Job shops that run three-axis vertical machining centres want to machine the sides and undercuts of small parts without re-clamping them. They need a CNC tilting rotary table that bolts to the machine's own table and adds a level tilt axis and a turning axis square to it. It must hold position for heavy cuts and also move both axes while cutting. It works in flood coolant and chips. A loaded table must not drop if power or air fails, and wear in the drives must be taken up without dismantling them.

The maker is a machine-tool accessory firm. It has turning, milling, gear cutting, grinding, sheet-metal and assembly shops, and regular suppliers of castings, forgings, mouldings, heat treatment, coatings and standard parts.

| Need | Target or limit |
|---|---|
| Volume | 300 a year |
| Machine table | 18 mm T-slots, pitch 100 or 125 mm, M16 bolts; aligned along or across the slots |
| Users' fixtures | 40 H7 centre bore, 12 mm T-slots to DIN 650 |
| Clamping face | at least 150 mm across; at most 300 mm above the machine table when level |
| Size, without cables | 700 long × 650 deep × 400 mm high |
| Mass | at most 220 kg |
| Travel | tilt −20° to +105°; turning endless |
| Speed | 30 rpm on both axes |
| Load at any tilt | 40 kg, centre of mass 100 mm above the face |
| Working torque, either axis | 180 N m, load's weight included |
| Held torque | turning 250 N m at any supply pressure; tilt 350 N m at 7 bar |
| Push on centre of level face, held | 6,000 N |
| Lost motion | at most 60 arc seconds, resettable |
| Host supplies | two 230 V servo drives, 2 kW each; 24 V; air at 5.5 to 7 bar |

## Design

## What the cuts and the load ask

Three cases size the table.

- **Held:** 6,000 N down on the face, 250 N m about the turning axis, 350 N m about the tilt axis.
- **Moving:** 180 N m on either axis. With the face 70 mm above the tilt axis, the tilted load takes 40 × 9.81 × 0.17 = 67 N m of that.
- **Power or air lost:** the same 67 N m must stay put with nothing energised.

The 300 mm height limit decides where the turning motor can go.

## Cradle, drive and brake: the main choices

| Choice | Alternative at the brief's limits | Taken |
|---|---|---|
| Cradle support | One end only: 6 kN at 151 mm tips the tilt bearing with 906 N m | Both ends: 3.3 kN on the tilt bearing, 2.7 kN on the far one |
| Drive | Direct motor: 180 N m at 30 kPa gap shear and 150 mm gap diameter needs about 170 mm of active length, more than the whole 138 mm gearbox, and it drops the load without power | Worm and wheel |
| Turning motor | Under the cradle: an 88 mm motor sweeps 200 mm below the axis; with 10 mm clearance and a 29 mm base, the face is at 309 mm | Inside the hollow far journal |
| Brake | One piston: 18,500 mm² gives about 210 N m at 7 bar | Two pistons on one disc |

The tilt axis lies 190 mm and the level face 260 mm above the machine table. The cradle sweeps a radius of 150.5 mm, which clears the base by 10.5 mm.

## A worm that holds, and whose play can be set

A 36:45 spur pair and a single-start worm on 72 teeth give 45/36 × 72 = 90:1. A 3,000 rpm motor then turns the table at 33.3 rpm. Both axes use the same gearbox layout.

At module 2 and 88 mm centres the wheel's pitch radius is 72 mm, so 180 N m puts 180/0.072 = 2.5 kN of thrust on the worm. Two taper bearings take it. The lead angle is 3.6°. At a friction of 0.10 on 20° flanks the friction angle is 6.1°, so the load cannot drive the worm back. The tilt motor has a holding brake as well, because vibration lowers friction.

That friction costs torque: efficiency is tan 3.6° / tan 9.7° = 0.37, and the motor needs 180/(90 × 0.37) = 5.4 N m. A 1.8 kW motor rated at 7 N m at low speed leaves 1.6 N m for gears, bearings, seals and the cradle's own unbalance.

The worm's two flanks differ in lead by 0.2 mm, so its thread thickens by 0.032 mm per millimetre of length. Moving the worm endwise takes up wear without changing the centres. Its bearing case screws into the casting on an M50 × 1.5 thread. Twelve tommy holes give steps of 0.125 mm, or 0.004 mm of play. The wheel is throated, so the teeth touch along lines.

## A motor inside the tilt axis

The journal has a 180 mm bore for the 88 mm motor and runs in a 200 × 250 × 24 ball bearing. If the motor sat straight out from the worm, its corner would reach 100 mm from the tilt axis. Swung 19° round the worm, it reaches 86 mm and clears the bore by about 4 mm. Its cables and the brake's air tube cross to the fixed hood in one hanging loop.

## Clamping without turning the work

Air presses two joined pistons against a 1 mm disc on each spindle, and the disc's rim is pinched against the casting. The areas add: π/4 × (176² − 108² + 172² − 86²) = 32,600 mm². At 7 bar that is 22.8 kN. Return springs, disc and seals take an estimated 2.4 kN. With friction 0.12 on two faces at 84 mm radius, the torque is 2 × 0.12 × 20.4 kN × 0.084 = 411 N m. At 5.5 bar it is 313 N m.

A slotted spring disc keeps the pistons from turning but lets them move 0.6 mm. Sliding pins would need clearance, and the work would shift by it. Twenty-four springs open the brake when the air is vented.

## Lining up the two ends

The tilt spindle fixes the axis. The far ring support follows it: open foot slots allow sideways movement, and a ground spacer sets the height. The far bearing is pressed onto the journal without a shoulder, so its place along the axis follows the support.

## Pieces, materials and what each process asks

| Pieces | Material | Process and its demands |
|---|---|---|
| Tilt housing, cradle, ring support | cast iron GJL-300 | Sand cast, stress relieved, machined; stock on faces, cores in heavy corners |
| Journal | 42CrMo4 | Forged, turned; seal track hardened and ground |
| Base | C45 | Plate, milled and ground both sides |
| Motor plate, window cover | S235 | Milled; round inside corners |
| Faceplate | C45 | Turned, milled, face hardened and ground |
| Spindles, clamp hubs | 42CrMo4 | Turned, seal tracks hardened, ground |
| Worms | 31CrMoV9 | Threaded by turning, nitrided, flanks polished; run-outs |
| Worm wheels | bronze CuSn12 | Turned, teeth milled on five axes; gaps narrow to 1.4 mm at the floor, so the tool must be thinner |
| Spur gears, pinions | 20MnCr5 | Hobbed, broached, case hardened |
| Pistons, cylinders, rings, bearing cases | C45 | Turned; sealing diameters in one chucking, lead-in cones |
| Brake and spring discs | spring steel | Laser cut from hardened strip |
| Guards, hood, boxes | DC01, with S235 rims, bar and back plate | Laser cut, bent, welded, powder coated; holes clear of bends |
| Support spacer, worm cover, dogs, brackets | S235 | Laser cut; brackets folded, spacer ground on both faces |
| Cover gaskets | NBR | Cut from sheet |

At 300 a year, patterns pay for the castings, but press tools for the sheet parts would not.

Bought parts are the motors, the crossed roller bearings (100 × 150 × 20) that carry both spindles, the other bearings, seals, valves, pressure switches, limit sensors, sight glasses, fittings, cables and fasteners.

## Building it from the spindles outward

1. Fit bearing, spindle and flange ring to housing and cradle.
2. Give the cradle its wheel, disc, hub, brake pack and rear plate; wind in its worm with the case, set the play and lock it; add the journal.
3. Screw the cradle to the tilt spindle, then fit the housing's wheel, brake and worm in the same way.
4. Fit the motor plate, and mount the housing on the base.
5. Slide on the ring support, grind its spacer to suit, and tighten.
6. Fit faceplate and motors.
7. Pipe and wire hood and guard on the bench, fit them, join the cable loop, and close the covers.
8. Fill with oil, run in and test.

## Check against the brief

| Target | Verdict |
|---|---|
| 300 a year | Not shown: processes chosen for it, but the machine hours for 600 wheels are to be worked out |
| Machine table | Met along and across slots of either pitch, with M16 holes and 18 mm key grooves. The cross groove lies 5 mm from the turning axis, towards the ring support, and the M16 holes 100 and 125 mm to either side of it. With the groove under the turning axis, the counterbores for slots of 125 mm would run 2 mm under the tilt housing; clamps on the base's ledges would have to hold the table there, with none at the rear of the tilt end, where the motor's guard is in the way. The holes' (17.5 − 16)/2 = 0.75 mm of play is left for errors in the slots' pitch |
| Fixtures | Met: 40 H7 bore, four 12 mm T-slots |
| Clamping face | Met: 170 mm across, 260 mm high |
| Size | Met: 611 × 550 × 341 mm over unions and glands, plus 2 mm of screw heads at the hood's end |
| Mass | Met: 180 kg specified; adding up all pieces with motors gives about 196 kg, so the first unit is weighed |
| Travel | Met: −30° to +120°, stops 6° beyond; turning endless |
| Speed | Met: 33.3 rpm |
| 40 kg tilted | Met: 67 N m, within the drive's torque; without power the worm locks while its friction is above 0.06, and the tilt motor's holding brake backs it up |
| Working torque | Open: 5.4 of 7 N m at cutting feeds, before losses and the cradle's unbalance; these and the wheel teeth's strength are to be worked out, worm friction to be tested |
| Held torque | Turning 313 N m at 5.5 bar, tilt 411 N m at 7 bar, if friction is 0.12. The discs run in oil, and the targets need 0.096 and 0.102: disc friction to be tested before release, and the pistons enlarged if it is lower |
| 6,000 N push | Bearings: met, at most 6 kN on ratings of 50.9 kN and up; the cradle's stress is to be calculated and its deflection is to be tested |
| Lost motion | Not assured: 0.015/72 rad is 43", the spur pair adds 8.5", so 51.5"; that leaves only 8.5" for play in the keys and the wheel's run-out. Its H6/h5 seat allows 0.018 mm off centre, or 2 × 0.018 × tan 20°/72 rad = 38", so the wheel needs a closer fit or centring by indicator, and the play is to be measured all round. The case can reset 0.13 mm of wear |
| Host supplies | Met: 1.8 kW motors, 24 V valves |
| Coolant | To be tested |

Known trade-offs:

- The tilt brake falls to 313 N m at 5.5 bar, so heavy tilted cuts need full pressure.
- The brakes open when air or power is lost. The worms then hold, and only the tilt motor has a brake of its own. Whether vibration lets an off-centre load creep round on the turning axis stays open; if it does, that motor needs a brake too.
- Resetting the turning worm means lowering the oil and working through a window.
- Milling the wheels' teeth on five axes is slow; a plunge hob would be quicker.
- The tilt valve can be reached only with the guard off.

design.py (build123d, millimetres) builds the pieces and their assembly, and ends with product, the parts list, where each made piece names the folder of its shop programs. Its other words: bodies: what moves as one, the first standing still; joins: how the copies of a body hold; joints: a tree, each at 0 in the pose drawn; stops: copies that meet at the end of a range; couples: gears, screws, belts and cables; springs: their two ends; order: each copy with the way it comes from, and how far; show: about six seconds of the product at work; stands: false if it is held, hung or bolted down; mounted: what a wall, door or bench holds; bends: pressed aside as the other moves; carries: the load of its use; yearly: how many are made in a year; spec: the ratings, loads, sizes and flows of such a product; harnesses: wires and cables with their ends, holds and runs, cut to length; fills: oil, gas, sand, potting or vacuum in a vessel, not drawn; tolerances: datums, sizes and fits that matter, by piece. Part 1 of 4:

FILE: design.py
"""Two-axis CNC tilting rotary table, faceplate 170: dual-lead worm drives and twin-piston air brakes."""

from collections import namedtuple
from math import acos, asin, atan2, cos, degrees, hypot, pi, radians, sin, sqrt, tan

from build123d import *


# at: mouths; depth: of the full diameter or the thread; seat: counterbore (diameter, depth); sink: countersink
Holes = namedtuple("Holes", "at way d depth pitch seat sink through ream", defaults=(0, None, 0, False, False))
# outside, inside: (start, (diameter, end), ...) upward along z; grooves: (mouth, root, middle, width); cones: {(diameter, z): rise}, lead-ins for seals and threads
Turned = namedtuple("Turned", "outside inside grooves cones edge", defaults=((), {}, 0.5))
UP, DOWN, LEFT, RIGHT, FRONT, BACK = (0, 0, 1), (0, 0, -1), (-1, 0, 0), (1, 0, 0), (0, -1, 0), (0, 1, 0)


def polar(r, angle):
    return r * cos(radians(angle)), r * sin(radians(angle))


def circle(d, count, z, start=0):
    return [(*polar(d / 2, start + 360 * k / count), z) for k in range(count)]


def level(points, z):
    return [(p[0], p[1], z) for p in points]


def o_groove(d, z, depth, inside=False):
    return d, d + (2 if inside else -2) * depth, z, GROOVE_WIDTH


def panel_studs(k, d, *points):
    """Holes for flush-head studs round a brake valve, from the inside of its wall."""
    x, y, z = PANELS[k]
    return Holes([(y + u, z + v, x) for u, v, *_ in points], (UP, DOWN)[k], d, (SHEET, PLATE_T)[k], through=True)


# General
AXIS_HEIGHT, POSE, TILT_MIN, TILT_MAX = 190, 44, -30, 120
OVERTRAVEL = 6  # from each end of the working range to the stop; the limit sensor trips after 2.3
SPIGOT_PLAY, PISTON_PLAY, PRESS_FIT, DOWEL_SEAT, DOWEL_SLIP = 0.04, 0.12, 0.02, 7.98, 8.03
NIP = 0.5  # flange ring and worm wheel stand off by this, so that their screws clamp the bearing's rings
CORD, STATIC_GROOVE, SLIDING_GROOVE, GROOVE_WIDTH = 2.5, 1.95, 2.2, 3.15
ROD_GROOVE = SLIDING_GROOVE - PISTON_PLAY / 2  # in a bore, round a sleeve that slides with play
O_RING_CONE, CONE_SLOPE = 0.7, 2  # a lead-in is twice as long as it rises
CLINCH = {4: (5.4, 7.9, 2), 5: (6.4, 8.7, 2)}  # self-clinching nuts: hole, body, height
RUN_OUT = 2  # pitches of drilled hole under a thread

# Gearbox, the same in housing and cradle: z along the spindle, x along the worm, zero at the wheel's centre
BOX_FRONT, BOX_REAR, BOX_END = 62, -76, 124
MODULE, WHEEL_TEETH, WHEEL_WIDTH, WORM_PITCH_D, PRESSURE_ANGLE = 2, 72, 22, 32, 20
CENTRES = (MODULE * WHEEL_TEETH + WORM_PITCH_D) / 2
LEADS = {side: pi * MODULE + side * 0.1 for side in (-1, 1)}  # the thread thins toward the motor, 0.032 a millimetre
WORM_D, WORM_ROOT, WORM_HALF = WORM_PITCH_D + 2 * MODULE, WORM_PITCH_D - 2.5 * MODULE, 22
WHEEL_D, THROAT_R, ROOT_R = MODULE * (WHEEL_TEETH + 3.5), WORM_PITCH_D / 2 - MODULE, WORM_PITCH_D / 2 + 1.25 * MODULE  # tips and roots curve round the worm
SPUR_MODULE, PINION_TEETH, GEAR_TEETH, WHEEL_BACKLASH, SPUR_BACKLASH = 1.5, 36, 45, 0.015, 0.05
SPUR_CENTRES = SPUR_MODULE * (PINION_TEETH + GEAR_TEETH) / 2
RATIO = WHEEL_TEETH * GEAR_TEETH / PINION_TEETH
BORE, NOSE, SPIGOT, HEAD_D, HUB_D, HUB_END, HUB_TIP, SPINDLE_END, HUB_CIRCLE, TRUNNION_CIRCLE = 40, 71, 48, 110, 80, -74, 24, 15, 60, 66
BEARING_D, BEARING_OD, BEARING_LOW, BEARING_HIGH = 100, 150, 25, 45
RING_D, RING_FLOOR, RING_TOP, RING_SEAL, PLATE_D, CYLINDER_SEAT, PLATE_SEAT, REAR_SEAL = 190, 58, 69, 66, 200, -66, -69, -65.5
BRAKE_FACE, DISC_FACE, DISC_T, DISC_D, PAD_BORE, STROKE = -27, -27.2, 1, 175, 166, 0.4
PISTON_D, PISTON_FACE, PISTON_BACK, PISTON_HUB = 176, DISC_FACE - DISC_T - STROKE, -39.7, -40.7
CYLINDER_D, CYLINDER_TOP, CYLINDER_FLOOR, CYLINDER_ROOM, LEAF_D, LEAF_T = 178, -41, -50, -36, 170, 0.3
REAR_PISTON_D, REAR_PISTON_TOP, REAR_PISTON_BACK, SLEEVE_D, GUIDE_D = 172, -51.5, -61.5, 108, 86
SPRINGS, SPRING_CIRCLE, SPRING_D, SPRING_WIRE, SPRING_COILS, SPRING_FREE, SPRING_FITTED = 24, 140, 11, 1.4, 3, 14.5, 10
LEAF_SCREWS, LEAF_START, LEAF_SLOT_R, LEAF_SLOT_WIDTH, LEAF_SLOT_SPAN = 8, 22.5, 71, 4, 24  # a slot inside each screw lets the rim flex and the air pass
CASE_D, CASE_THREAD, CASE_PITCH, LOCK_RING_D, CASE_ROOM, CASE_FLOOR = 47, 50, 1.5, 68, 70, -101
CASE_END, CAP_D, CAP_T, CAP_SEAT, LOCK_RING_TURN = -113, 42, 7, -102, 38
CASE_SLOT, RING_SLOT = (6, 3), (6, 5)  # for spanners: width, depth
WORM_SHOULDER, TAPER_WIDTH, CONE_SETBACK, RIB = -51, 13.25, 1.25, 8
NUT_AT, RIB_AT = WORM_SHOULDER - 2 * TAPER_WIDTH - RIB, WORM_SHOULDER - TAPER_WIDTH - RIB / 2
NEEDLE_AT, GEAR_FLOOR, GEAR_AT, GEAR_END, PINION_FLOOR, PINION_AT, PINION_END, SET_SCREW_AT = 64, 100, 102, 114, 94, 101, 118, 124
GEAR_ROOM, PINION_ROOM, MOTOR_FACE, MOTOR_SWING = 73, 60, 135, 19
MOTOR_FLANGE, MOTOR_SPIGOT, MOTOR_CIRCLE, ENCODER, MOTOR_LENGTHS = 88, 80, 100, 84, (190, 143)  # spigot, circle and shaft 19 x 40 to IEC 60072
MOTOR_CORD, MOTOR_GLAND = 1.5, (84, 1.15)  # O-ring round the spigot
KEY_WIDTH, KEY_LENGTH, KEY_FLOOR, KEY_AT = 5, 10, 5, 108  # DIN 6885
GEAR_KEYWAY, PINION_KEYWAY = (KEY_WIDTH, 10.3), (6, 12.3)
PORTS = ((42, -38.5), (16, -52), (62, -4)), ((28, -38.5), (0, -52), (58, 17))  # in the end of housing and cradle: brake air, the springs' vent, oil breather
FRONT_BORES = [(138, BRAKE_FACE), (BEARING_OD, BEARING_LOW), (RING_D + 1, RING_FLOOR)]  # diameter, floor
REAR_BORES = [(154, 14), (PISTON_D, BRAKE_FACE), (CYLINDER_D, CYLINDER_ROOM), (PLATE_D, CYLINDER_SEAT)]
WORM_BORES = [(23, GEAR_FLOOR), (38, 60), (CASE_D, -45), (CASE_ROOM, CASE_FLOOR)]
GEAR_BORES = [(GEAR_ROOM, GEAR_FLOOR), (35, GEAR_FLOOR - 8), (30, NEEDLE_AT + 17), (26 - PRESS_FIT, NEEDLE_AT)]  # gear, seal, lead-in, needle bearing
CORED_ROOM, CORED_WIDTH = [(60, -13), (92, -13, 8), (104, -26, 8), (118, -26, 8), (118, 10, 8), (60, 10)], 32  # in the heavy corners
HOUSING_ROOMS, CRADLE_ROOMS = (30,), (45, 135)

SPINDLE = Turned((SPINDLE_END, (BEARING_D, BEARING_HIGH), (HEAD_D, NOSE), (SPIGOT - SPIGOT_PLAY / 4, NOSE + 4)),
                 (SPINDLE_END, (SPIGOT, HUB_TIP + 1), (BORE, NOSE + 4)), cones={(HEAD_D, NOSE): 2.7, (SPIGOT, SPINDLE_END): O_RING_CONE})
FLANGE_RING = Turned((BEARING_HIGH, (BEARING_OD - SPIGOT_PLAY, RING_FLOOR + NIP), (RING_D, RING_TOP)),
                     (BEARING_HIGH, (134, 52), (130, RING_SEAL), (HEAD_D + 2, RING_TOP)), [o_groove(BEARING_OD, 53, STATIC_GROOVE)])
WHEEL = Turned((DISC_FACE, (HUB_D, -WHEEL_WIDTH / 2), (WHEEL_D, WHEEL_WIDTH / 2), (114, BEARING_LOW)),
               (DISC_FACE, (SPIGOT, SPINDLE_END - NIP), (BEARING_D, BEARING_LOW)), cones={(SPIGOT, DISC_FACE): O_RING_CONE})
HUB = Turned((HUB_END, (HUB_D, DISC_FACE - DISC_T), (SPIGOT - SPIGOT_PLAY, HUB_TIP)), (HUB_END, (BORE, HUB_TIP)),
             [o_groove(SPIGOT, 20, STATIC_GROOVE)], {(HUB_D, HUB_END): 2.2})
FRONT_PISTON = Turned((PISTON_HUB, (SLEEVE_D, PISTON_BACK), (PISTON_D - PISTON_PLAY, PISTON_FACE)), (PISTON_HUB, (GUIDE_D, PISTON_FACE - 1), (PAD_BORE, PISTON_FACE)),
                      [o_groove(PISTON_D, -32.5, SLIDING_GROOVE), o_groove(GUIDE_D, -35, ROD_GROOVE, inside=True)])
REAR_PISTON = Turned((REAR_PISTON_BACK, (REAR_PISTON_D - PISTON_PLAY, REAR_PISTON_TOP), (SLEEVE_D - PISTON_PLAY, CYLINDER_TOP)),
                     (REAR_PISTON_BACK, (GUIDE_D + 1, CYLINDER_TOP)), [o_groove(REAR_PISTON_D, -57, SLIDING_GROOVE)], {(SLEEVE_D - PISTON_PLAY, CYLINDER_TOP): O_RING_CONE})
CYLINDER = Turned((PLATE_SEAT, (PLATE_D - 0.4, CYLINDER_SEAT), (CYLINDER_D - SPIGOT_PLAY, CYLINDER_TOP)),
                  (PLATE_SEAT, (REAR_PISTON_D, CYLINDER_FLOOR), (SLEEVE_D, CYLINDER_TOP - 1), (146, CYLINDER_TOP)),
                  [o_groove(CYLINDER_D, -45, STATIC_GROOVE), o_groove(SLEEVE_D, -46, ROD_GROOVE, inside=True), (CYLINDER_D, CYLINDER_D - 2, -51, GROOVE_WIDTH)],
                  {(REAR_PISTON_D, PLATE_SEAT): O_RING_CONE})
REAR_PLATE = Turned((BOX_REAR, (PLATE_D - 0.4, PLATE_SEAT), (REAR_PISTON_D - SPIGOT_PLAY, REAR_PISTON_BACK - 1), (152, REAR_PISTON_BACK), (GUIDE_D - PISTON_PLAY, -30)),
                    (BOX_REAR, (100, REAR_SEAL), (HUB_D + 1, -30)), [o_groove(REAR_PISTON_D, -65.7, STATIC_GROOVE)], {(GUIDE_D - PISTON_PLAY, -30): O_RING_CONE})
CASE = Turned((CASE_END, (CASE_THREAD, -90), (CASE_D - SPIGOT_PLAY / 2, -50)),
              (CASE_END, (CAP_D, CAP_SEAT), (41, NUT_AT), (40, RIB_AT - RIB / 2), (34, RIB_AT + RIB / 2), (40, -50)), [o_groove(CASE_D, -78.5, STATIC_GROOVE)])
LOCK_RING = Turned((CASE_END, (LOCK_RING_D, CASE_FLOOR)), (CASE_END, (CASE_THREAD, CASE_FLOOR)), cones={(CASE_THREAD, z): 0.2 for z in (CASE_END, CASE_FLOOR)})
SPACER_ENDS = RIB_AT - RIB / 2 - CONE_SETBACK, RIB_AT + RIB / 2 + CONE_SETBACK
BEARING_SPACER = Turned(*[(SPACER_ENDS[0], (d, SPACER_ENDS[1])) for d in (22, 17.1)], edge=0.3)
WORM = Turned((NUT_AT - 12, (17, NUT_AT + 0.5), (15.4, NUT_AT + 3), (17, WORM_SHOULDER), (26, -WORM_HALF), (WORM_D, WORM_HALF), (26, 54), (20, GEAR_AT), (15.98, GEAR_END - 0.2)),
              (NUT_AT - 12, (0, GEAR_END - 0.2)), cones={(20, GEAR_AT): 1}, edge=0.3)
GEAR = Turned((GEAR_AT, (SPUR_MODULE * (GEAR_TEETH + 2), GEAR_END)), (GEAR_AT, (16, GEAR_END)), edge=0.3)
PINION = Turned((PINION_AT, (SPUR_MODULE * (PINION_TEETH + 2), PINION_END), (36, 130)), (PINION_AT, (19, 130)), edge=0.3)

RING_HOLES = Holes(circle(177, 12, RING_TOP, 15), DOWN, 5.5, RING_TOP - RING_FLOOR, seat=(10, 4), through=True)
PLATE_HOLES = Holes(circle(188, 8, BOX_REAR, 22.5), UP, 5.5, PLATE_SEAT - BOX_REAR, seat=(9, 5), through=True)
CYLINDER_HOLES = Holes(level(PLATE_HOLES.at, PLATE_SEAT), UP, 5.5, CYLINDER_SEAT - PLATE_SEAT, through=True)
HUB_HOLES = Holes(circle(HUB_CIRCLE, 6, HUB_END, 30), UP, 9, DISC_FACE - DISC_T - HUB_END, seat=(14, 12), through=True)
WHEEL_HOLES = Holes(level(HUB_HOLES.at, DISC_FACE), UP, 9, SPINDLE_END - DISC_FACE, through=True)
WHEEL_THREADS = Holes(level(HUB_HOLES.at, SPINDLE_END), UP, 8, 16, 1.25)
TRUNNION_HOLES = Holes(circle(TRUNNION_CIRCLE, 6, SPINDLE_END), UP, 9, NOSE - SPINDLE_END, seat=(14, 9), through=True)
PISTON_HOLES = Holes(circle(98, 6, REAR_PISTON_BACK, 30), UP, 5.5, CYLINDER_TOP - REAR_PISTON_BACK, seat=(9, 6.5), through=True)
PISTON_THREADS = Holes(level(PISTON_HOLES.at, PISTON_HUB), UP, 5, 7, 0.8)
SPRING_POCKETS = Holes(circle(SPRING_CIRCLE, SPRINGS, REAR_PISTON_TOP), DOWN, 11.5, SPRING_FITTED + REAR_PISTON_TOP - CYLINDER_FLOOR)
LEAF_HOLES = Holes(circle(158, LEAF_SCREWS, PISTON_HUB, LEAF_START), DOWN, 4.5, LEAF_T, through=True)
LEAF_THREADS = Holes(level(LEAF_HOLES.at, CYLINDER_TOP), DOWN, 4, 5.8, 0.7)
HEAD_POCKETS = Holes(level(LEAF_HOLES.at, PISTON_BACK), UP, 9, 2)
AIR_NOTCH, AIR_NOTCH_DEPTH = (124, 10), 1  # across both ends of the rear piston
CYLINDER_VENT = Holes([(CYLINDER_D / 2, 0, -51.3)], LEFT, 2, 4, through=True)
TOMMY_HOLES = [Holes([(*polar(CASE_D / 2, a), RIB_AT)], (*polar(-1, a), 0), 5, 7.5, through=True) for a in range(0, 360, 30)]  # they also oil the bearings
WORM_THREAD = Holes([(0, 0, GEAR_END - 0.2)], DOWN, 6, 12, 1)
SET_THREAD = Holes([(18, 0, SET_SCREW_AT)], LEFT, 5, 8, 0.8, through=True)
MOTOR_HOLES = Holes(circle(MOTOR_CIRCLE, 4, -8, 45), UP, 7, 8, through=True)
CASE_NUT = Holes([(CASE_FLOOR, -CENTRES, 0)], RIGHT, CASE_THREAD, 16, CASE_PITCH)
LEAD_INS = [Holes([mouth], way, d, 2, sink=d + 2 * O_RING_CONE) for d, mouth, way in (  # for O-rings, worm seal and needle bearing
    (BEARING_OD, (0, 0, RING_FLOOR), DOWN), (CYLINDER_D, (0, 0, CYLINDER_SEAT), UP), (PISTON_D, (0, 0, CYLINDER_ROOM), UP),
    (CASE_D, (CASE_FLOOR + CASE_NUT.depth + RUN_OUT * CASE_PITCH, -CENTRES, 0), RIGHT), *[(d, (x, -CENTRES, 0), LEFT) for (_, x), (d, _) in (GEAR_BORES[:2], GEAR_BORES[2:])])]
GEARBOX_HOLES = [Holes(level(RING_HOLES.at, RING_FLOOR), DOWN, 5, 11, 0.8), Holes(level(PLATE_HOLES.at, CYLINDER_SEAT), UP, 5, 13, 0.8), CASE_NUT]

# Faceplate: T-slots 12 to DIN 650
FACE_D, FACE_TOP, SLOT, SLOT_HEAD, SLOT_HEAD_HEIGHT, SLOT_DEPTH, SLOT_START = 170, 101, 12, 20, 8, 20, 40
CENTRING_RINGS, LINE_DEPTH, INDEX_ANGLE, MARK_D, MARK_LENGTH = (90, 130), 0.4, 225, 3, 8
FACEPLATE = Turned((NOSE, (FACE_D, FACE_TOP)), (NOSE, (SPIGOT, NOSE + 4.5), (BORE, FACE_TOP)))
FACE_HOLES = Holes(circle(84, 4, FACE_TOP, 30) + circle(84, 4, FACE_TOP, 60), DOWN, 9, FACE_TOP - NOSE, seat=(14.5, 17), through=True)
FACE_THREADS = Holes(level(FACE_HOLES.at, NOSE), DOWN, 8, 15, 1.25)
FIXTURE_THREADS = Holes(circle(52, 4, FACE_TOP, 30), DOWN, 6, 10, 1)
INDEX_LENGTH, INDEX_WIDTH, INDEX_R = 13, 12, 102
INDEX_HOLE = Holes([(0, 0, RING_TOP)], DOWN, 4.5, RING_TOP - BOX_FRONT, seat=(8, 4), through=True)

# Base
BASE_LEFT, BASE_RIGHT, BASE_HALF, BASE_T = -262, 209, 150, 29
BASE = [(BASE_LEFT, -BASE_HALF, 1), (BASE_RIGHT, -BASE_HALF, 1), (BASE_RIGHT, BASE_HALF, 1), (BASE_LEFT, BASE_HALF, 1)]
LEDGE_LEFT, LEDGE_RIGHT, LEDGE_Y, LEDGE_Z, LEDGE_R = -137, 153, 125, 24, 11
GUIDE_WIDTH, GUIDE_DEPTH, CROSS_X = 18, 5, 5  # for tenons to DIN 6322 in the machine's T-slot 18; the cross groove's place keeps the holes clear of the housing
HOLD_DOWN = Holes([(CROSS_X + x, s * y, BASE_T) for x, y in ((-125, 100), (125, 100), (-100, 125), (100, 125)) for s in (-1, 1)],
                  DOWN, 17.5, BASE_T, seat=(26, 13), through=True)  # M16, for slots pitched 100 or 125 to ISO 299
EDGE_THREADS = Holes([(82, -BASE_HALF, 12), (122, -BASE_HALF, 12)], BACK, 10, 12, 1.5)
GUIDE_THREADS = Holes(level([(-200, 0), (150, 0), (CROSS_X, -105), (CROSS_X, 105)], GUIDE_DEPTH), UP, 6, 10, 1)
SOLE_HOLES = Holes([(x, y, 0) for x in (-246, -151) for y in (-72, 70)], UP, 13.5, BASE_T, seat=(20, 13), through=True)
SOLE_PINS = Holes([(-246, -35, 0), (-151, 35, 0)], UP, DOWEL_SLIP, BASE_T, through=True, ream=True)

# Tilt housing, in the gearbox's axes
WHEEL_X = BASE_LEFT - BOX_REAR
HOUSING_FRONT, HOUSING_TOP, HOUSING_SOLE, SHOULDER, EDGE_R = -115, 105, BASE_T - AXIS_HEIGHT, 70, 2.5
HOUSING = [(HOUSING_FRONT, HOUSING_SOLE), (BOX_END, HOUSING_SOLE), (BOX_END, HOUSING_TOP),
           (HOUSING_FRONT + SHOULDER, HOUSING_TOP, 12), (HOUSING_FRONT, HOUSING_TOP - SHOULDER, 12)]
NOTCH_Y, NOTCH_Z = -111, 50
SUMP, SUMP_LOW, SUMP_HIGH = [(-40, -134, 8), (52, -134, 8), (52, -102, 8), (-40, -102, 8)], -40, 34  # the drain opens at its floor
GALLERY, GALLERY_LOW, GALLERY_HIGH = [(-38, -115), (50, -115), (50, 0), (-38, 0)], -15, 11
COVER_D, COVER_T = 90, 3
COVER_HOLES = Holes(circle(80, 4, HOUSING_FRONT - COVER_T), UP, 4.5, COVER_T, through=True)
JACK_THREADS = Holes(circle(80, 2, HOUSING_FRONT - COVER_T, -45), UP, 4, COVER_T, 0.7, through=True)
HOUSING_GLASS = Holes([(HOUSING_FRONT, -21, -13)], RIGHT, 20, 16, 1.5, seat=(32, 4))
HOUSING_PLUGS = {Holes((mouth,), way, 16.66, 13, 1.337): reach for mouth, way, reach in (  # R3/8, and the length of each drilling
    ((102, -140, BOX_REAR), UP, 92), ((-26, -127, BOX_REAR), UP, 42),  # drains of gear room and worm bath
    ((84, HOUSING_TOP, 0), FRONT, 42), ((108, -CENTRES, BOX_FRONT), DOWN, 32))}  # fillers; the gear room is filled up to its own
GEAR_SUMP = (24, (-130, 0))
HOUSING_EYE = Holes([(0, HOUSING_TOP, 20)], FRONT, 10, 18, 1.5)  # for an eye bolt M10 to DIN 580
END_SCREWS, END_PINS = [(-105, -58), (-145, 36), (88, -58), (88, 45)], [(-70, -58), (60, 45)]
MOTOR_PLATE_END, MOTOR_PLATE_SIDE, MOTOR_POCKET = BASE_HALF, 72, 122
MOTOR_PLATE = [(HOUSING_SOLE + 0.5, BOX_REAR, 2), (HOUSING_TOP, BOX_REAR, 2), (HOUSING_TOP, MOTOR_PLATE_SIDE, 2), (HOUSING_SOLE + 0.5, MOTOR_PLATE_SIDE, 2)]

# Cradle, in the gearbox's axes
AXIS_Z, CRADLE_LEFT, CRADLE_FRONT, CRADLE_BACK, PAD_X, PAD_R, HUMP_HALF = 31, -105, -130, 107, WHEEL_X + NOSE, 80, 38
CRADLE = [(CRADLE_FRONT, BOX_FRONT, 2), (CRADLE_FRONT, -44, 2), (-102, BOX_REAR), (CRADLE_BACK, BOX_REAR, 2), (CRADLE_BACK, BOX_FRONT, 2)]
THROAT = [(-40, -CENTRES), (40, -CENTRES), (40, 0), (-40, 0)]
WINDOW_AT, WINDOW, WINDOW_R, WINDOW_T, GASKET_T, OPENING, OPENING_R, OPENING_FLOOR = (-35, 12), (110, 44), 3.5, 8, 0.8, (84, 32), 9, -115
TOMMY_SLOT, TOMMY_SLOT_AT, TOMMY_SLOT_FLOOR = (12, 26, 4), (-66.5, 10), -102  # behind the window, over the bearing case
WINDOW_COVER = WINDOW[0] - 0.8, WINDOW[1] - 0.8, WINDOW_R
WINDOW_HOLES = Holes([(x, y, 0) for x in (-48.5, 48.5) for y in (-15.5, 15.5)], DOWN, 4.5, WINDOW_T, sink=9, through=True)
WINDOW_GLASS = Holes([(-11, 0, 0)], DOWN, 20, WINDOW_T, 1.5, seat=(32, 2), through=True)
WINDOW_PLUG = Holes([(24, -3, 0)], DOWN, 20, WINDOW_T, 1.5, seat=(27, 3), through=True)
CRADLE_PLUGS = [Holes([(-35, -110, BOX_FRONT)], DOWN, 20, 18, 1.5, seat=(27, 4)), Holes([(87, CRADLE_FRONT, 0)], BACK, 20, 17, 1.5, seat=(27, 4))]
BLANKED_THREADS = Holes([(-93, -110, BOX_FRONT), (99, 71, BOX_FRONT)], DOWN, 8, 10, 1.25)

# Journal, in the cradle's section with z along the tilt axis
JOURNAL_R, JOURNAL_FLANGE, JOURNAL_D, JOURNAL_BORE, JOURNAL_SEAT, JOURNAL_END, JOURNAL_BLEND = 105, 146, 200, 180, 198, 226, 9
JOURNAL_TUBE = [(JOURNAL_D / 2 + PRESS_FIT / 2, JOURNAL_FLANGE), (JOURNAL_D / 2 + PRESS_FIT / 2, JOURNAL_SEAT),
                (99, JOURNAL_SEAT + 4), (99, JOURNAL_END - 2), (98, JOURNAL_END)]  # seal and bearing slip over the end and up the cone
JOURNAL_SCREWS, LUG_SCREWS, JOURNAL_PINS = [(74, 46), (36, 46), (58, -20), (-24, -41)], [(-116, 46), (-98, -52)], [(80, 8), (-44, -34)]
STOP_ANGLE, STOP_R, STOP_D, DOG_HALF, DOG_ROOT, DOG_TIP, DOG_T = 25, 138, 12, 12, 87, 142, 6
DOG_LEAD = OVERTRAVEL + degrees(asin((DOG_HALF + STOP_D / 2) / STOP_R))
DOG_ANGLES = STOP_ANGLE - TILT_MIN + DOG_LEAD, STOP_ANGLE - TILT_MAX - DOG_LEAD
DOG = [(0, 0), (87, -57, 3), (116, -DOG_HALF, 8), (DOG_TIP + 1, -DOG_HALF), (DOG_TIP + 1, DOG_HALF), (116, DOG_HALF, 8), (87, 57, 3)]
DOG_CIRCLE, DOG_SCREWS = 188, (-27, -9, 9, 27)
DOG_HOLES = Holes([(*polar(DOG_CIRCLE / 2, a), DOG_T) for a in DOG_SCREWS], DOWN, 5.5, DOG_T, through=True)

# Ring support and guards, seen along the tilt axis: x to the rear, y up, z to the right
SUPPORT_LEFT, SUPPORT_R, SPACER_T, FOOT_TOP, NECK_R = 154, 151, 4, 56, 14
FOOT_X, FOOT_Y, FOOT_SLOT = (168.5, 194.5), 139, 11
CARRIER_D, CARRIER_END, EYE_ANGLE = 260, 174, 24
SUPPORT_BORES = [(238, BASE_RIGHT), (250 - PRESS_FIT, JOURNAL_SEAT), (CARRIER_D, CARRIER_END)]  # the bearing's 0.5 of end play takes up the cradle's warming
SUPPORT_EYE = Holes([(*(Vector(0, AXIS_HEIGHT, (SUPPORT_LEFT + BASE_RIGHT) / 2) + polar(SUPPORT_R + 1, 90 - EYE_ANGLE)),)], (*polar(-1, 90 - EYE_ANGLE), 0),
                    10, 20, 1.5, seat=(26, 2.2))  # the line from here to the housing's eye passes over the centre of mass
CARRIER = Turned((SUPPORT_LEFT, (CARRIER_D + 0.09, CARRIER_END)), (SUPPORT_LEFT, (JOURNAL_D + 3, SUPPORT_LEFT + 3), (230, CARRIER_END)))
CARRIER_THREAD = Holes([(0, BASE_T + SPACER_T, (SUPPORT_LEFT + CARRIER_END) / 2)], BACK, 10, AXIS_HEIGHT - CARRIER_D / 2 - BASE_T - SPACER_T, 1.5, through=True)
FOOT_THREADS = Holes([(x, y, BASE_T) for x in FOOT_X for y in (-FOOT_Y, FOOT_Y)], DOWN, 10, BASE_T, 1.5, through=True)
SHEET, BEND_R, PLATE_T = 2, 2, 3
RIM, RIM_T, SEAL_T, DRAIN_D = 14, 5, 1.6, 6  # covers are screwed to tapped rims over 2 mm rubber, drawn squeezed
HOOD_LEFT, HOOD_RIGHT, HOOD_BACK, HOOD_LOW, HOOD_TOP = BASE_RIGHT + PLATE_T, 336 - SHEET - SEAL_T, 250, 5, AXIS_HEIGHT + SUPPORT_R
BACK_PLATE = [(-SUPPORT_R, HOOD_LOW), (HOOD_BACK, HOOD_LOW), (HOOD_BACK, HOOD_TOP, 4), (-SUPPORT_R, HOOD_TOP, SUPPORT_R)]
HOOD = [(1 - SUPPORT_R, HOOD_LOW), (1 - SUPPORT_R, HOOD_TOP - 1, SUPPORT_R - SHEET), (HOOD_BACK - 1, HOOD_TOP - 1, BEND_R), (HOOD_BACK - 1, HOOD_LOW)]
HOOD_INSIDE, HOOD_MOUTH = ([(t - SUPPORT_R, HOOD_LOW + t, r), (HOOD_BACK - t, HOOD_LOW + t, r), (HOOD_BACK - t, HOOD_TOP - t, r), (t - SUPPORT_R, HOOD_TOP - t, SUPPORT_R - t)]
                           for t, r in ((SHEET, BEND_R), (SHEET + RIM, 5)))
HOOD_FLOOR = [(HOOD_LEFT, SHEET - SUPPORT_R), (HOOD_RIGHT, SHEET - SUPPORT_R), (HOOD_RIGHT, HOOD_BACK - SHEET), (HOOD_LEFT, HOOD_BACK - SHEET)]
HOOD_DRAIN = Holes([(300, 200, HOOD_LOW)], UP, DRAIN_D, SHEET, through=True)
HOOD_HOLES = Holes(level([*[(y, 14) for y in (-142, -46, 50, 146, 241)], (241, 120), (241, 226), *[(y, 332) for y in (241, 120, 0)],
                          (-100.5, 290.5), (-142, 190), (-142, 102)], SEAL_T + SHEET), DOWN, 4.5, SEAL_T + SHEET, through=True)
BACK_HOLES = Holes([(x, y + AXIS_HEIGHT, z) for x, y, z in circle(2 * STOP_R, 6, HOOD_LEFT)], DOWN, 5.5, PLATE_T, through=True)
STOP_AT = (STOP_R * cos(radians(STOP_ANGLE)), AXIS_HEIGHT + STOP_R * sin(radians(STOP_ANGLE)))
SUPPORT_HOLES = [Holes(level(BACK_HOLES.at, BASE_RIGHT), DOWN, 5, 11, 0.8), Holes([(*STOP_AT, BASE_RIGHT)], DOWN, STOP_D + 0.03, 28, ream=True), CARRIER_THREAD]
BRACKET, BRACKET_HALF = [(152, 242), (152, HOOD_LEFT + 1, BEND_R), (184, HOOD_LEFT + 1)], 32
SENSOR_HOLES = Holes([(151, JOURNAL_END + DOG_T / 2, z) for z in (-15, 15)], RIGHT, 8.5, SHEET, through=True)
SENSOR_LENGTH, SENSOR_REACH = 50, SENSOR_HOLES.at[0][0] - DOG_TIP
BRACKET_HOLES = Holes([(173, HOOD_LEFT + SHEET, z) for z in (-8, 8)], FRONT, 5.5, SHEET, through=True)
BRACKET_PLACE = Pos(0, AXIS_HEIGHT) * Rot(0, 0, STOP_ANGLE) * Rot(90, 0, 0)
BRACKET_NUTS = Holes(level([tuple((BRACKET_PLACE * Pos(p)).position) for p in BRACKET_HOLES.at], BASE_RIGHT), UP, CLINCH[5][0], PLATE_T, through=True)
CLIP_HOLE = Holes([(238, 314, BASE_RIGHT)], UP, 5.5, PLATE_T, through=True)  # the sensors' cables lie in a clip behind this screw
BACK_PLATE_HOLES = [BACK_HOLES, BRACKET_NUTS, CLIP_HOLE,
                    Holes([(0, AXIS_HEIGHT, HOOD_LEFT)], DOWN, JOURNAL_D + 4, PLATE_T, through=True),
                    Holes([(*STOP_AT, HOOD_LEFT)], DOWN, STOP_D + 1, PLATE_T, through=True)]
GUARD_SIDE, GUARD_RIGHT, GUARD_BACK, GUARD_LOW, GUARD_SILL, GUARD_EAVES, GUARD_TOP, GUARD_R = -256, -107, 332, 2, 45, 277, 284, 30
GUARD_LEFT = GUARD_SIDE + SHEET
GUARD = [(BASE_HALF + 1, AXIS_HEIGHT + HOUSING_TOP - 1), (BASE_HALF + 1, GUARD_EAVES - 1, BEND_R), (GUARD_BACK - 1, GUARD_TOP - 1, BEND_R),
         (GUARD_BACK - 1, GUARD_LOW + 1, GUARD_R - SHEET), (BASE_HALF + 1, GUARD_LOW + 1, BEND_R), (BASE_HALF + 1, GUARD_SILL)]  # the sill shuts off the base's ledge
GUARD_SIDES = [(BASE_HALF, GUARD_LOW, 4), (GUARD_BACK, GUARD_LOW, GUARD_R), (GUARD_BACK, GUARD_TOP, 4), (BASE_HALF, GUARD_EAVES)]
GUARD_BAR = [(GUARD_SILL, -128), (GUARD_EAVES - SHEET, -128), (GUARD_EAVES - SHEET, GUARD_RIGHT), (GUARD_SILL, GUARD_RIGHT)]
BAR_THREADS = Holes([(z, -119, BASE_HALF) for z in (60, 110, 260)], UP, 5, RIM_T, 0.8, through=True)
EAVES_HOLES = Holes([(BASE_HALF + SHEET, 287, x) for x in (-225, -165)], LEFT, 6, SHEET, through=True)
GUARD_DRAIN = Holes([(260, GUARD_LOW, -180)], BACK, DRAIN_D, SHEET, through=True)
HATCH = [(233, 166, 4), (327, 166, 4), (327, 276, 4), (233, 276, 4)]
HATCH_HOLES = Holes([(y, z, GUARD_SIDE - SEAL_T - SHEET) for y in (241, 319) for z in (174, 268)], UP, 4.5, SEAL_T + SHEET, through=True)
HATCH_WAY = Holes([(280, 221, GUARD_LEFT)], DOWN, 76, SEAL_T + SHEET, through=True)
TILT_INLETS = Holes([(y, 14, GUARD_SIDE) for y in (206, 238)], UP, 12.3, SHEET, through=True)  # air in and out
ROTARY_INLETS = Holes([(HOOD_BACK, z, 262) for z in (132, 100)], LEFT, 12.3, SHEET, through=True)
HATCH_NUTS = Holes(level(HATCH_HOLES.at, GUARD_LEFT), DOWN, CLINCH[4][0], SHEET, through=True)
GROMMET_HOLE = 70
CABLE_WAYS = [Holes([mouth], way, GROMMET_HOLE, SHEET, through=True) for mouth, way in (((284, 207, GUARD_RIGHT + SHEET), DOWN), ((HOOD_BACK, 256, 258), LEFT))]
HOOD_OPENINGS = [ROTARY_INLETS, CABLE_WAYS[1]]

# Service box: x from its closed side to its lid, z outward from the guard
BOX_WIDTH, BOX_HALF, BOX_DEPTH = 92, 69, 122
SERVICE_BOX = [(BOX_WIDTH, -BOX_HALF), (0, -BOX_HALF, BEND_R), (0, BOX_HALF, BEND_R), (BOX_WIDTH, BOX_HALF)]
END_WALL = [(BOX_WIDTH, -BOX_HALF - 1), (BOX_WIDTH, BOX_HALF + 1), (-1, BOX_HALF + 1, BEND_R + SHEET), (-1, -BOX_HALF - 1, BEND_R + SHEET)]
LID, BOX_MOUTH = (2 * BOX_HALF, BOX_DEPTH - 2, 3), (2 * BOX_HALF - SHEET - 2 * RIM, BOX_DEPTH - 2 * RIM, 3)
LID_HOLES = Holes([(x, y, SEAL_T + SHEET) for x in (-61, 0, 61) for y in (-54, 0, 54) if x or y], DOWN, 4.5, SEAL_T + SHEET, through=True)
HOOD_THREADS, LID_THREADS = (Holes(level(holes.at, 0), DOWN, 4, RIM_T, 0.7, through=True) for holes in (HOOD_HOLES, LID_HOLES))
BOX_EARTH = Holes([(45, -BOX_HALF - 1, z) for z in (62, 38)], BACK, 4, SHEET, through=True)  # a stud each for the host's wire and the lid's
WASHER_T, TAG_T = 0.8, 1  # each earth wire's ring terminal lies between a washer and its nut or screw
LID_EARTH = Holes([(-30, 28, SEAL_T + SHEET)], DOWN, 4, SHEET, through=True)
GLAND_HOLES = [Holes(level(points, BOX_DEPTH + SHEET), DOWN, d + 0.3, SHEET, through=True)
               for d, points in ((16, [(60, -8), (26, 0)]), (12, [(60, 24), (45, -40)]))]  # power, control; encoder, earth
POLES, POLE_PITCH, STRIP_WIDTH, STRIP_T, STRIP_FLANGE, CLAMP_HEIGHT, STRIP_AT, STANDOFF = 12, 6, 28, 18, 3, 7, 54, 20
POLE_X = [(k - (POLES - 1) / 2) * POLE_PITCH for k in range(POLES)]
STRIP_HOLES = Holes([(x, 0, STRIP_FLANGE) for x in (-41, 41)], DOWN, 3.2, STRIP_FLANGE, through=True)
STANDOFF_HOLES = Holes([(-SHEET / 2, x, STRIP_AT) for x, _, _ in STRIP_HOLES.at], RIGHT, 5.4, SHEET, through=True)

# Air panels: valve, pressure switch, cable clips and earth stud on the tilt guard's inner side and on the back plate
PANELS, SWITCH_AT, VALVE_T, FITTING_TIP, ELBOW_TIP = ((GUARD_RIGHT, 200, 54), (HOOD_LEFT, 154, 74)), (3, 74.5), 18, 19, (21, 0, 14)
VALVE_LEAD, SWITCH_LEAD, SWITCH_LENGTH = (68, 27.5, VALVE_T / 2), (0, 11, VALVE_T / 2), 34
VALVE_HOLES = Holes([(x, 9, VALVE_T) for x in (-17.5, 17.5)], DOWN, 3.3, VALVE_T, through=True)
VALVE_PORTS = [Holes([(-8, -13.5, 9), (8, -13.5, 9)], BACK, 9.73, 8), Holes([(0, 13.5, 9)], FRONT, 9.73, 8)]
SWITCH_HOLES = Holes([(x, 7, VALVE_T) for x in (-10, 10)], DOWN, 3.3, VALVE_T, through=True)
SWITCH_PORTS = [(x * SWITCH_LENGTH / 2, -SWITCH_AT[0], VALVE_T / 2) for x in (-1, 1)]
VALVE_STUDS = [panel_studs(k, 3, *VALVE_HOLES.at) for k in (0, 1)]
SWITCH_STUDS = [panel_studs(k, 3, *[(SWITCH_AT[0] + y, SWITCH_AT[1] + x) for x, y, _ in SWITCH_HOLES.at]) for k in (0, 1)]
CLIP_STUDS = [panel_studs(0, 5, (64, 92), (-13, 156)), panel_studs(1, 5, (64, 92))]
BOND_STUDS = [panel_studs(0, 4, (26, 112)), panel_studs(1, 4, (58, 158))]
PANEL_HOLES = list(zip(VALVE_STUDS, SWITCH_STUDS, CLIP_STUDS, BOND_STUDS))

# Motor sockets, rubber-lined P-clips to DIN 3016, and the two brackets between which the cradle's cables hang
SOCKETS, SOCKET_MOUTH = ((17, 64), (12, 34)), MOTOR_FLANGE / 2 + 8  # power M17, encoder M12: thread, distance from the motor's end
CLIP_D, LOOP_D, CLIP_WIDTH, CLIP_BAND, CLIP_WALL, CLIP_REACH, CLIP_TURN = 9, 15, 12, 0.8, 2.3, 8.5, 30
LOOP_FOOT, LOOP_HEIGHT, LOOP_HALF, TIE_HEIGHT, LOOP_AT, LOOP_ANGLE = 32, 94, 22, 40, (204, 185), 155
LOOP_BRACKET = [(-8, SHEET / 2), (LOOP_FOOT, SHEET / 2, BEND_R), (LOOP_FOOT, LOOP_HEIGHT)]
LOOP_SEAT, LOOP_PITCH = polar(DOG_CIRCLE / 2, (DOG_SCREWS[1] - DOG_SCREWS[0]) / 2)  # one bracket lies under a dog's first two screws
LOOP_HOLES = Holes([(0, SHEET, z) for z in (-LOOP_PITCH, LOOP_PITCH)], FRONT, 5.5, SHEET, through=True)
LOOP_NUTS = Holes([(LOOP_FOOT - SHEET / 2, y, 0) for y in (68, 80)], RIGHT, CLINCH[5][0], SHEET, through=True)  # for the moving clip, for the fixed one
LOOP_TIE = Holes([(LOOP_FOOT - SHEET / 2, TIE_HEIGHT, z) for z in (-16, 16)], RIGHT, 5, SHEET, through=True)  # for a cable tie round either edge
LOOP_PLACE = Location((*LOOP_AT, HOOD_LEFT), LOOP_ANGLE) * Rot(90, 0, 0)
LOOP_STUDS = Holes(level([tuple((LOOP_PLACE * Pos(p)).position) for p in LOOP_HOLES.at], HOOD_LEFT), DOWN, 5, PLATE_T, through=True)


def motor_centre(swing):
    u, v = polar(SPUR_CENTRES, swing)
    return u - CENTRES, v


def end_holes(screws, pins, ports, breather_depth):
    """Threads, dowel seats, and the drillings for air and breather with their G1/8 ports."""
    air, vent, breather = [(BOX_END, *p) for p in ports]
    return [Holes([(BOX_END, *p) for p in screws], LEFT, 8, 17, 1.25), Holes([(BOX_END, *p) for p in pins], LEFT, DOWEL_SEAT, 9, ream=True),
            Holes([air, breather], LEFT, 9.73, 9, 0.907), Holes([air, vent], LEFT, 4, 48, through=True), Holes([breather], LEFT, 8, breather_depth, through=True)]


def motor_seat_holes(swing, pins, ports, top):
    """Motor threads, dowel holes, and the ways to the ports."""
    (u, v), (air, vent, breather) = motor_centre(swing), level(ports, top)
    return [Holes([(u + x, v + y, z) for x, y, z in circle(MOTOR_CIRCLE, 4, MOTOR_FACE, 45 + swing)], DOWN, 6, MOTOR_FACE - BOX_END, 1, through=True),
            Holes(level(pins, top), DOWN, DOWEL_SLIP, top - BOX_END, through=True, ream=True),
            Holes([air, breather], DOWN, 22, top - BOX_END, through=True), Holes([vent], DOWN, 5, top - BOX_END, through=True)]


def sunk_holes(screws, top):
    return Holes(level(screws, top), DOWN, 9, top - BOX_END, seat=(14, top - MOTOR_FACE), through=True)


HOUSING_HOLES = [
    *end_holes(END_SCREWS, END_PINS, PORTS[0], 32),
    Holes(HOUSING_GLASS.at, RIGHT, 12, 50, through=True), HOUSING_GLASS,
    *HOUSING_PLUGS, *[Holes(plugs.at, plugs.way, 12, reach, through=True) for plugs, reach in HOUSING_PLUGS.items()], HOUSING_EYE,
    Holes([(HOUSING_FRONT, u - CENTRES, v) for u, v, _ in COVER_HOLES.at], RIGHT, 4, 9, 0.7),
    Holes([(y, HOUSING_SOLE, x - WHEEL_X) for x, y, _ in SOLE_HOLES.at], BACK, 12, 23, 1.75),
    Holes([(y, HOUSING_SOLE, x - WHEEL_X) for x, y, _ in SOLE_PINS.at], BACK, DOWEL_SEAT, 9, ream=True),
]
CRADLE_HOLES = [
    *end_holes(JOURNAL_SCREWS + LUG_SCREWS, JOURNAL_PINS, PORTS[1], 98),
    Holes([(WINDOW_AT[0], OPENING_FLOOR, 7)], BACK, 16, 18, through=True),
    Holes([(x, y + 3, z) for x, y, z in CRADLE_PLUGS[0].at], DOWN, 10, 60, through=True),
    Holes([(GEAR_FLOOR, -113.5, 0)], LEFT, 6, 8, through=True),  # the front plug fills and drains the gear room
    *CRADLE_PLUGS, BLANKED_THREADS,
    Holes([(x, CRADLE_FRONT, -35) for x in (-30, 30)], BACK, 6, 10, 1),
    Holes([(*polar(INDEX_R, INDEX_ANGLE), BOX_FRONT)], DOWN, 4, 9, 0.7),
    Holes([(WINDOW_AT[0] + x, CRADLE_FRONT + WINDOW_T + GASKET_T, WINDOW_AT[1] + y) for x, y, _ in WINDOW_HOLES.at], BACK, 4, 6.3, 0.7),
    Holes([(PAD_X, u, AXIS_Z + v) for u, v, _ in TRUNNION_HOLES.at], RIGHT, 8, 15, 1.25),
]
JOURNAL_EARTH = Holes([(-57, AXIS_Z + 75, JOURNAL_END)], DOWN, 4, 9, 0.7)
PLATE_EARTH = Holes([(62, 22, MOTOR_PLATE_END)], DOWN, 4, 9, 0.7)
JOURNAL_HOLES = [
    *motor_seat_holes(MOTOR_SWING, JOURNAL_PINS, PORTS[1], MOTOR_FACE), sunk_holes(LUG_SCREWS, JOURNAL_FLANGE),
    Holes(level(JOURNAL_SCREWS, MOTOR_FACE), DOWN, 9, MOTOR_FACE - BOX_END, through=True),
    Holes([(u, v + AXIS_Z, JOURNAL_END) for a in DOG_ANGLES for b in DOG_SCREWS for u, v in [polar(DOG_CIRCLE / 2, a + b)]], DOWN, 5, 13, 0.8), JOURNAL_EARTH,
]
MOTOR_PLATE_HOLES = [*motor_seat_holes(0, END_PINS, PORTS[0], MOTOR_PLATE_END), sunk_holes(END_SCREWS, MOTOR_PLATE_END),
                     Holes([(z - AXIS_HEIGHT, x - WHEEL_X, MOTOR_PLATE_END) for _, z, x in EAVES_HOLES.at], DOWN, 5, 12, 0.8),
                     Holes([(z - AXIS_HEIGHT, x - WHEEL_X, MOTOR_PLATE_END) for z, x, _ in BAR_THREADS.at], DOWN, 5.5, MOTOR_PLATE_END - BOX_END, through=True)]


# Sketches and features that many pieces share
def corners(steps):
    z, points = steps[0], []
    for d, end in steps[1:]:
        points += [(d / 2, z), (d / 2, end)]
        z = end
    return points


def corner_cut(piece, r, z):
    rise = piece.cones.get((2 * r, z))
    return (rise, CONE_SLOPE * rise) if rise else (piece.edge, piece.edge)


def section(piece):
    """Half section of a turned piece, with a chamfer or a cone at each outer corner."""
    square, points = [Vector(p) for p in corners(piece.outside) + corners(piece.inside)[::-1]], []
    for a, b, c in zip(square[-1:] + square, square, square[1:] + square):
        rise, run = corner_cut(piece, b.X, b.Y)
        outer = (b - a).cross(c - b).Z > 0 and min(b.X, (b - a).length, (c - b).length) > piece.edge
        points += [b + (p - b).normalized() * (run if p.X == b.X else rise) for p in (a, c)] if outer else [b]
    with BuildSketch(Plane.XZ) as half:
        Polygon(*points, align=None)
        for mouth, root, z, width in piece.grooves:
            with Locations((mouth / 2, z)):
                Rectangle(abs(mouth - root), width, mode=Mode.SUBTRACT)
    return half.sketch


def outline(points, plane=Plane.XY):
    """A polygon; a third number rounds its corner."""
    with BuildSketch(plane) as shape:
        Polygon(*[p[:2] for p in points], align=None)
        for x, y, r in (p for p in points if len(p) == 3):
            fillet(shape.vertices().sort_by_distance((x, y, 0))[0], r)
    return shape.sketch


def strip(path):
    """The section of a bent sheet, from its middle line with the inner radius of each bend."""
    ways = [(Vector(b[:2]) - Vector(a[:2])).normalized() for a, b in zip(path, path[1:])]
    sides = {1: [], -1: []}
    for point, a, b in zip(path, ways[:1] + ways, ways + ways[-1:]):
        across = Vector(UP).cross(a + b) * (SHEET / 2 / (1 + a.dot(b)))
        for side, points in sides.items():
            points.append((point[0] + side * across.X, point[1] + side * across.Y, *[r + SHEET * (side * a.cross(b).Z < 0) for r in point[2:]]))
    return sides[-1] + sides[1][::-1]


def slab(points, low, high, plane=Plane.XY, mode=Mode.ADD):
    extrude(outline(points, plane.offset(low)), high - low, plane.z_dir, mode=mode)


def rod(d, low, high, at=(0, 0), plane=Plane.XY, mode=Mode.ADD):
    with Locations(plane.location * Pos(*at, (low + high) / 2)):
        Cylinder(d / 2, abs(high - low), mode=mode)


def bore(d, low, high, at=(0, 0), plane=Plane.XY):
    rod(d, low, high, at, plane, Mode.SUBTRACT)


def hexagon(flats, low, high, mode=Mode.ADD):
    slab([polar(flats / 2 / cos(pi / 6), a) for a in range(30, 390, 60)], low, high, mode=mode)


def seats(holes):
    """Where the heads of the screws in these holes bear."""
    return [Plane(p, z_dir=-Vector(holes.way)).offset(-holes.seat[1] if holes.seat else 0).location for p in holes.at]


def drill(*patterns):
    for h in patterns:
        runs = [h.seat] if h.seat else []
        runs.append((h.d, h.depth))
        if h.pitch and not h.through:
            runs.append((h.d - h.pitch, h.depth + RUN_OUT * h.pitch))
        points = corners((0, *runs))
        if h.sink:
            points[:1] = (h.sink / 2, 0), (h.d / 2, (h.sink - h.d) / 2)
        tool = revolve(outline([(0, 0), *points, (0, runs[-1][1])], Plane.XZ), mode=Mode.PRIVATE)
        with Locations(*[Plane(p, z_dir=h.way) for p in h.at]):
            add(tool, mode=Mode.SUBTRACT)


def gap_section(left, right, z, root=None):
    with BuildSketch(Plane.XY.offset(z)) as gap:
        with BuildLine():
            Spline(left)
            Spline(right)
            ThreePointArc(left[0], root, right[0]) if root else Line(left[0], right[0])
            Line(left[-1], right[-1])
        make_face()
    return gap.sketch

def spur_gap(teeth, z):
    """One involute gap; a tooth stands on the x axis."""
    r, alpha = SPUR_MODULE * teeth / 2, radians(PRESSURE_ANGLE)

    def flank(height, side):
        radius = r + height * SPUR_MODULE
        phi = acos(min(1, r * cos(alpha) / radius))
        return polar(radius, 180 / teeth + side * degrees(pi / 2 / teeth + SPUR_BACKLASH / 2 / r + tan(phi) - phi - tan(alpha) + alpha))

    left, right = [[flank(height, side) for height in (-1, -0.5, 0, 0.5, 1.1)] for side in (1, -1)]
    return gap_section(left, right, z, flank(-1.25, 0))


def cut_spur(teeth, start, end, keyway):
    gap = extrude(spur_gap(teeth, start), end - start, UP, mode=Mode.PRIVATE)
    with PolarLocations(0, teeth):
        add(gap, mode=Mode.SUBTRACT)
    with Locations((keyway[1] / 2, 0, GEAR_END)):
        Box(keyway[1], keyway[0], 3 * (end - start), mode=Mode.SUBTRACT)


def cored(points, low, high, plane=Plane.XY):
    with BuildPart() as room:
        slab(points, low, high, plane)
        fillet(room.faces().filter_by(plane).edges(), 4)
    return room.part


def corner_rooms(angles):
    return [cored(CORED_ROOM, -CORED_WIDTH / 2, CORED_WIDTH / 2, Plane.XZ.rotated((0, 0, angle))) for angle in angles]


def housing_rooms():
    return [cored(SUMP, SUMP_LOW, SUMP_HIGH), cored(GALLERY, GALLERY_LOW, GALLERY_HIGH), *corner_rooms(HOUSING_ROOMS)]


def cradle_rooms():
    return [cored(THROAT, GALLERY_LOW, GALLERY_HIGH), *corner_rooms(CRADLE_ROOMS)]


def bore_gearbox(start, swing):
    """Spindle, brake, worm and gear rooms; start is the face at which the worm goes in."""
    for d, floor in FRONT_BORES:
        bore(d, floor, BOX_FRONT)
    for d, floor in REAR_BORES:
        bore(d, BOX_REAR, floor)
    for d, floor in WORM_BORES:
        bore(d, start, floor, (-CENTRES, 0), Plane.YZ)
    for d, floor in GEAR_BORES:
        bore(d, floor, BOX_END, (-CENTRES, 0), Plane.YZ)
    bore(PINION_ROOM, PINION_FLOOR, BOX_END, motor_centre(swing), Plane.YZ)
    drill(*LEAD_INS, *GEARBOX_HOLES)


def bore_motor_seat(swing):
    bore(MOTOR_SPIGOT, BOX_END, MOTOR_FACE, motor_centre(swing))
    bore(MOTOR_GLAND[0], MOTOR_FACE - MOTOR_GLAND[1], MOTOR_FACE, motor_centre(swing))


def foot_slots(plane):
    with BuildSketch(plane) as slots:
        with Locations(*[(x, s * BASE_HALF) for x in FOOT_X for s in (-1, 1)]):
            SlotCenterToCenter(2 * (BASE_HALF - FOOT_Y) + 1, FOOT_SLOT, rotation=90)
    return slots.sketch


def journal_outline():
    with BuildSketch() as flange:
        add(outline(CRADLE))
        with Locations((0, AXIS_Z)):
            Circle(JOURNAL_R)
        fillet([v for v in flange.vertices() if abs(v.Y - BOX_FRONT) < 0.01 and abs(v.X) < JOURNAL_R - 1], JOURNAL_BLEND * 2 / 3)
    return flange.sketch


def turned(piece, *holes):
    with BuildPart() as part:
        revolve(section(piece))
        drill(*holes)
    return part.part


def plate(points, low, high, *holes):
    with BuildPart() as part:
        slab(points, low, high)
        drill(*holes)
    return part.part


def frame(outside, inside, low, high, holes):
    with BuildPart() as part:
        slab(outside, low, high)
        slab(inside, low, high, mode=Mode.SUBTRACT)
        drill(holes)
    return part.part


def oblong(length, width, r):
    return [(x * length / 2, y * width / 2, r) for x, y in ((-1, -1), (1, -1), (1, 1), (-1, 1))]


# Structure
def make_base():
    with BuildPart() as base:
        slab(BASE, 0, BASE_T)
        with BuildSketch(Plane.XY.offset(LEDGE_Z)):  # ledges for clamps
            with Locations(*[((LEDGE_LEFT + LEDGE_RIGHT) / 2, s * BASE_HALF) for s in (-1, 1)]):
                RectangleRounded(LEDGE_RIGHT - LEDGE_LEFT, 2 * (BASE_HALF - LEDGE_Y), LEDGE_R)
        extrude(amount=BASE_T, mode=Mode.SUBTRACT)
        with BuildSketch():  # key grooves, under the tilt axis and square to it
            Rectangle(-2 * BASE_LEFT, GUIDE_WIDTH)
            with Locations((CROSS_X, 0)):
                Rectangle(GUIDE_WIDTH, 2 * BASE_HALF)
        extrude(amount=GUIDE_DEPTH, mode=Mode.SUBTRACT)
        drill(HOLD_DOWN, EDGE_THREADS, GUIDE_THREADS, SOLE_HOLES, SOLE_PINS, FOOT_THREADS)
    return base.part
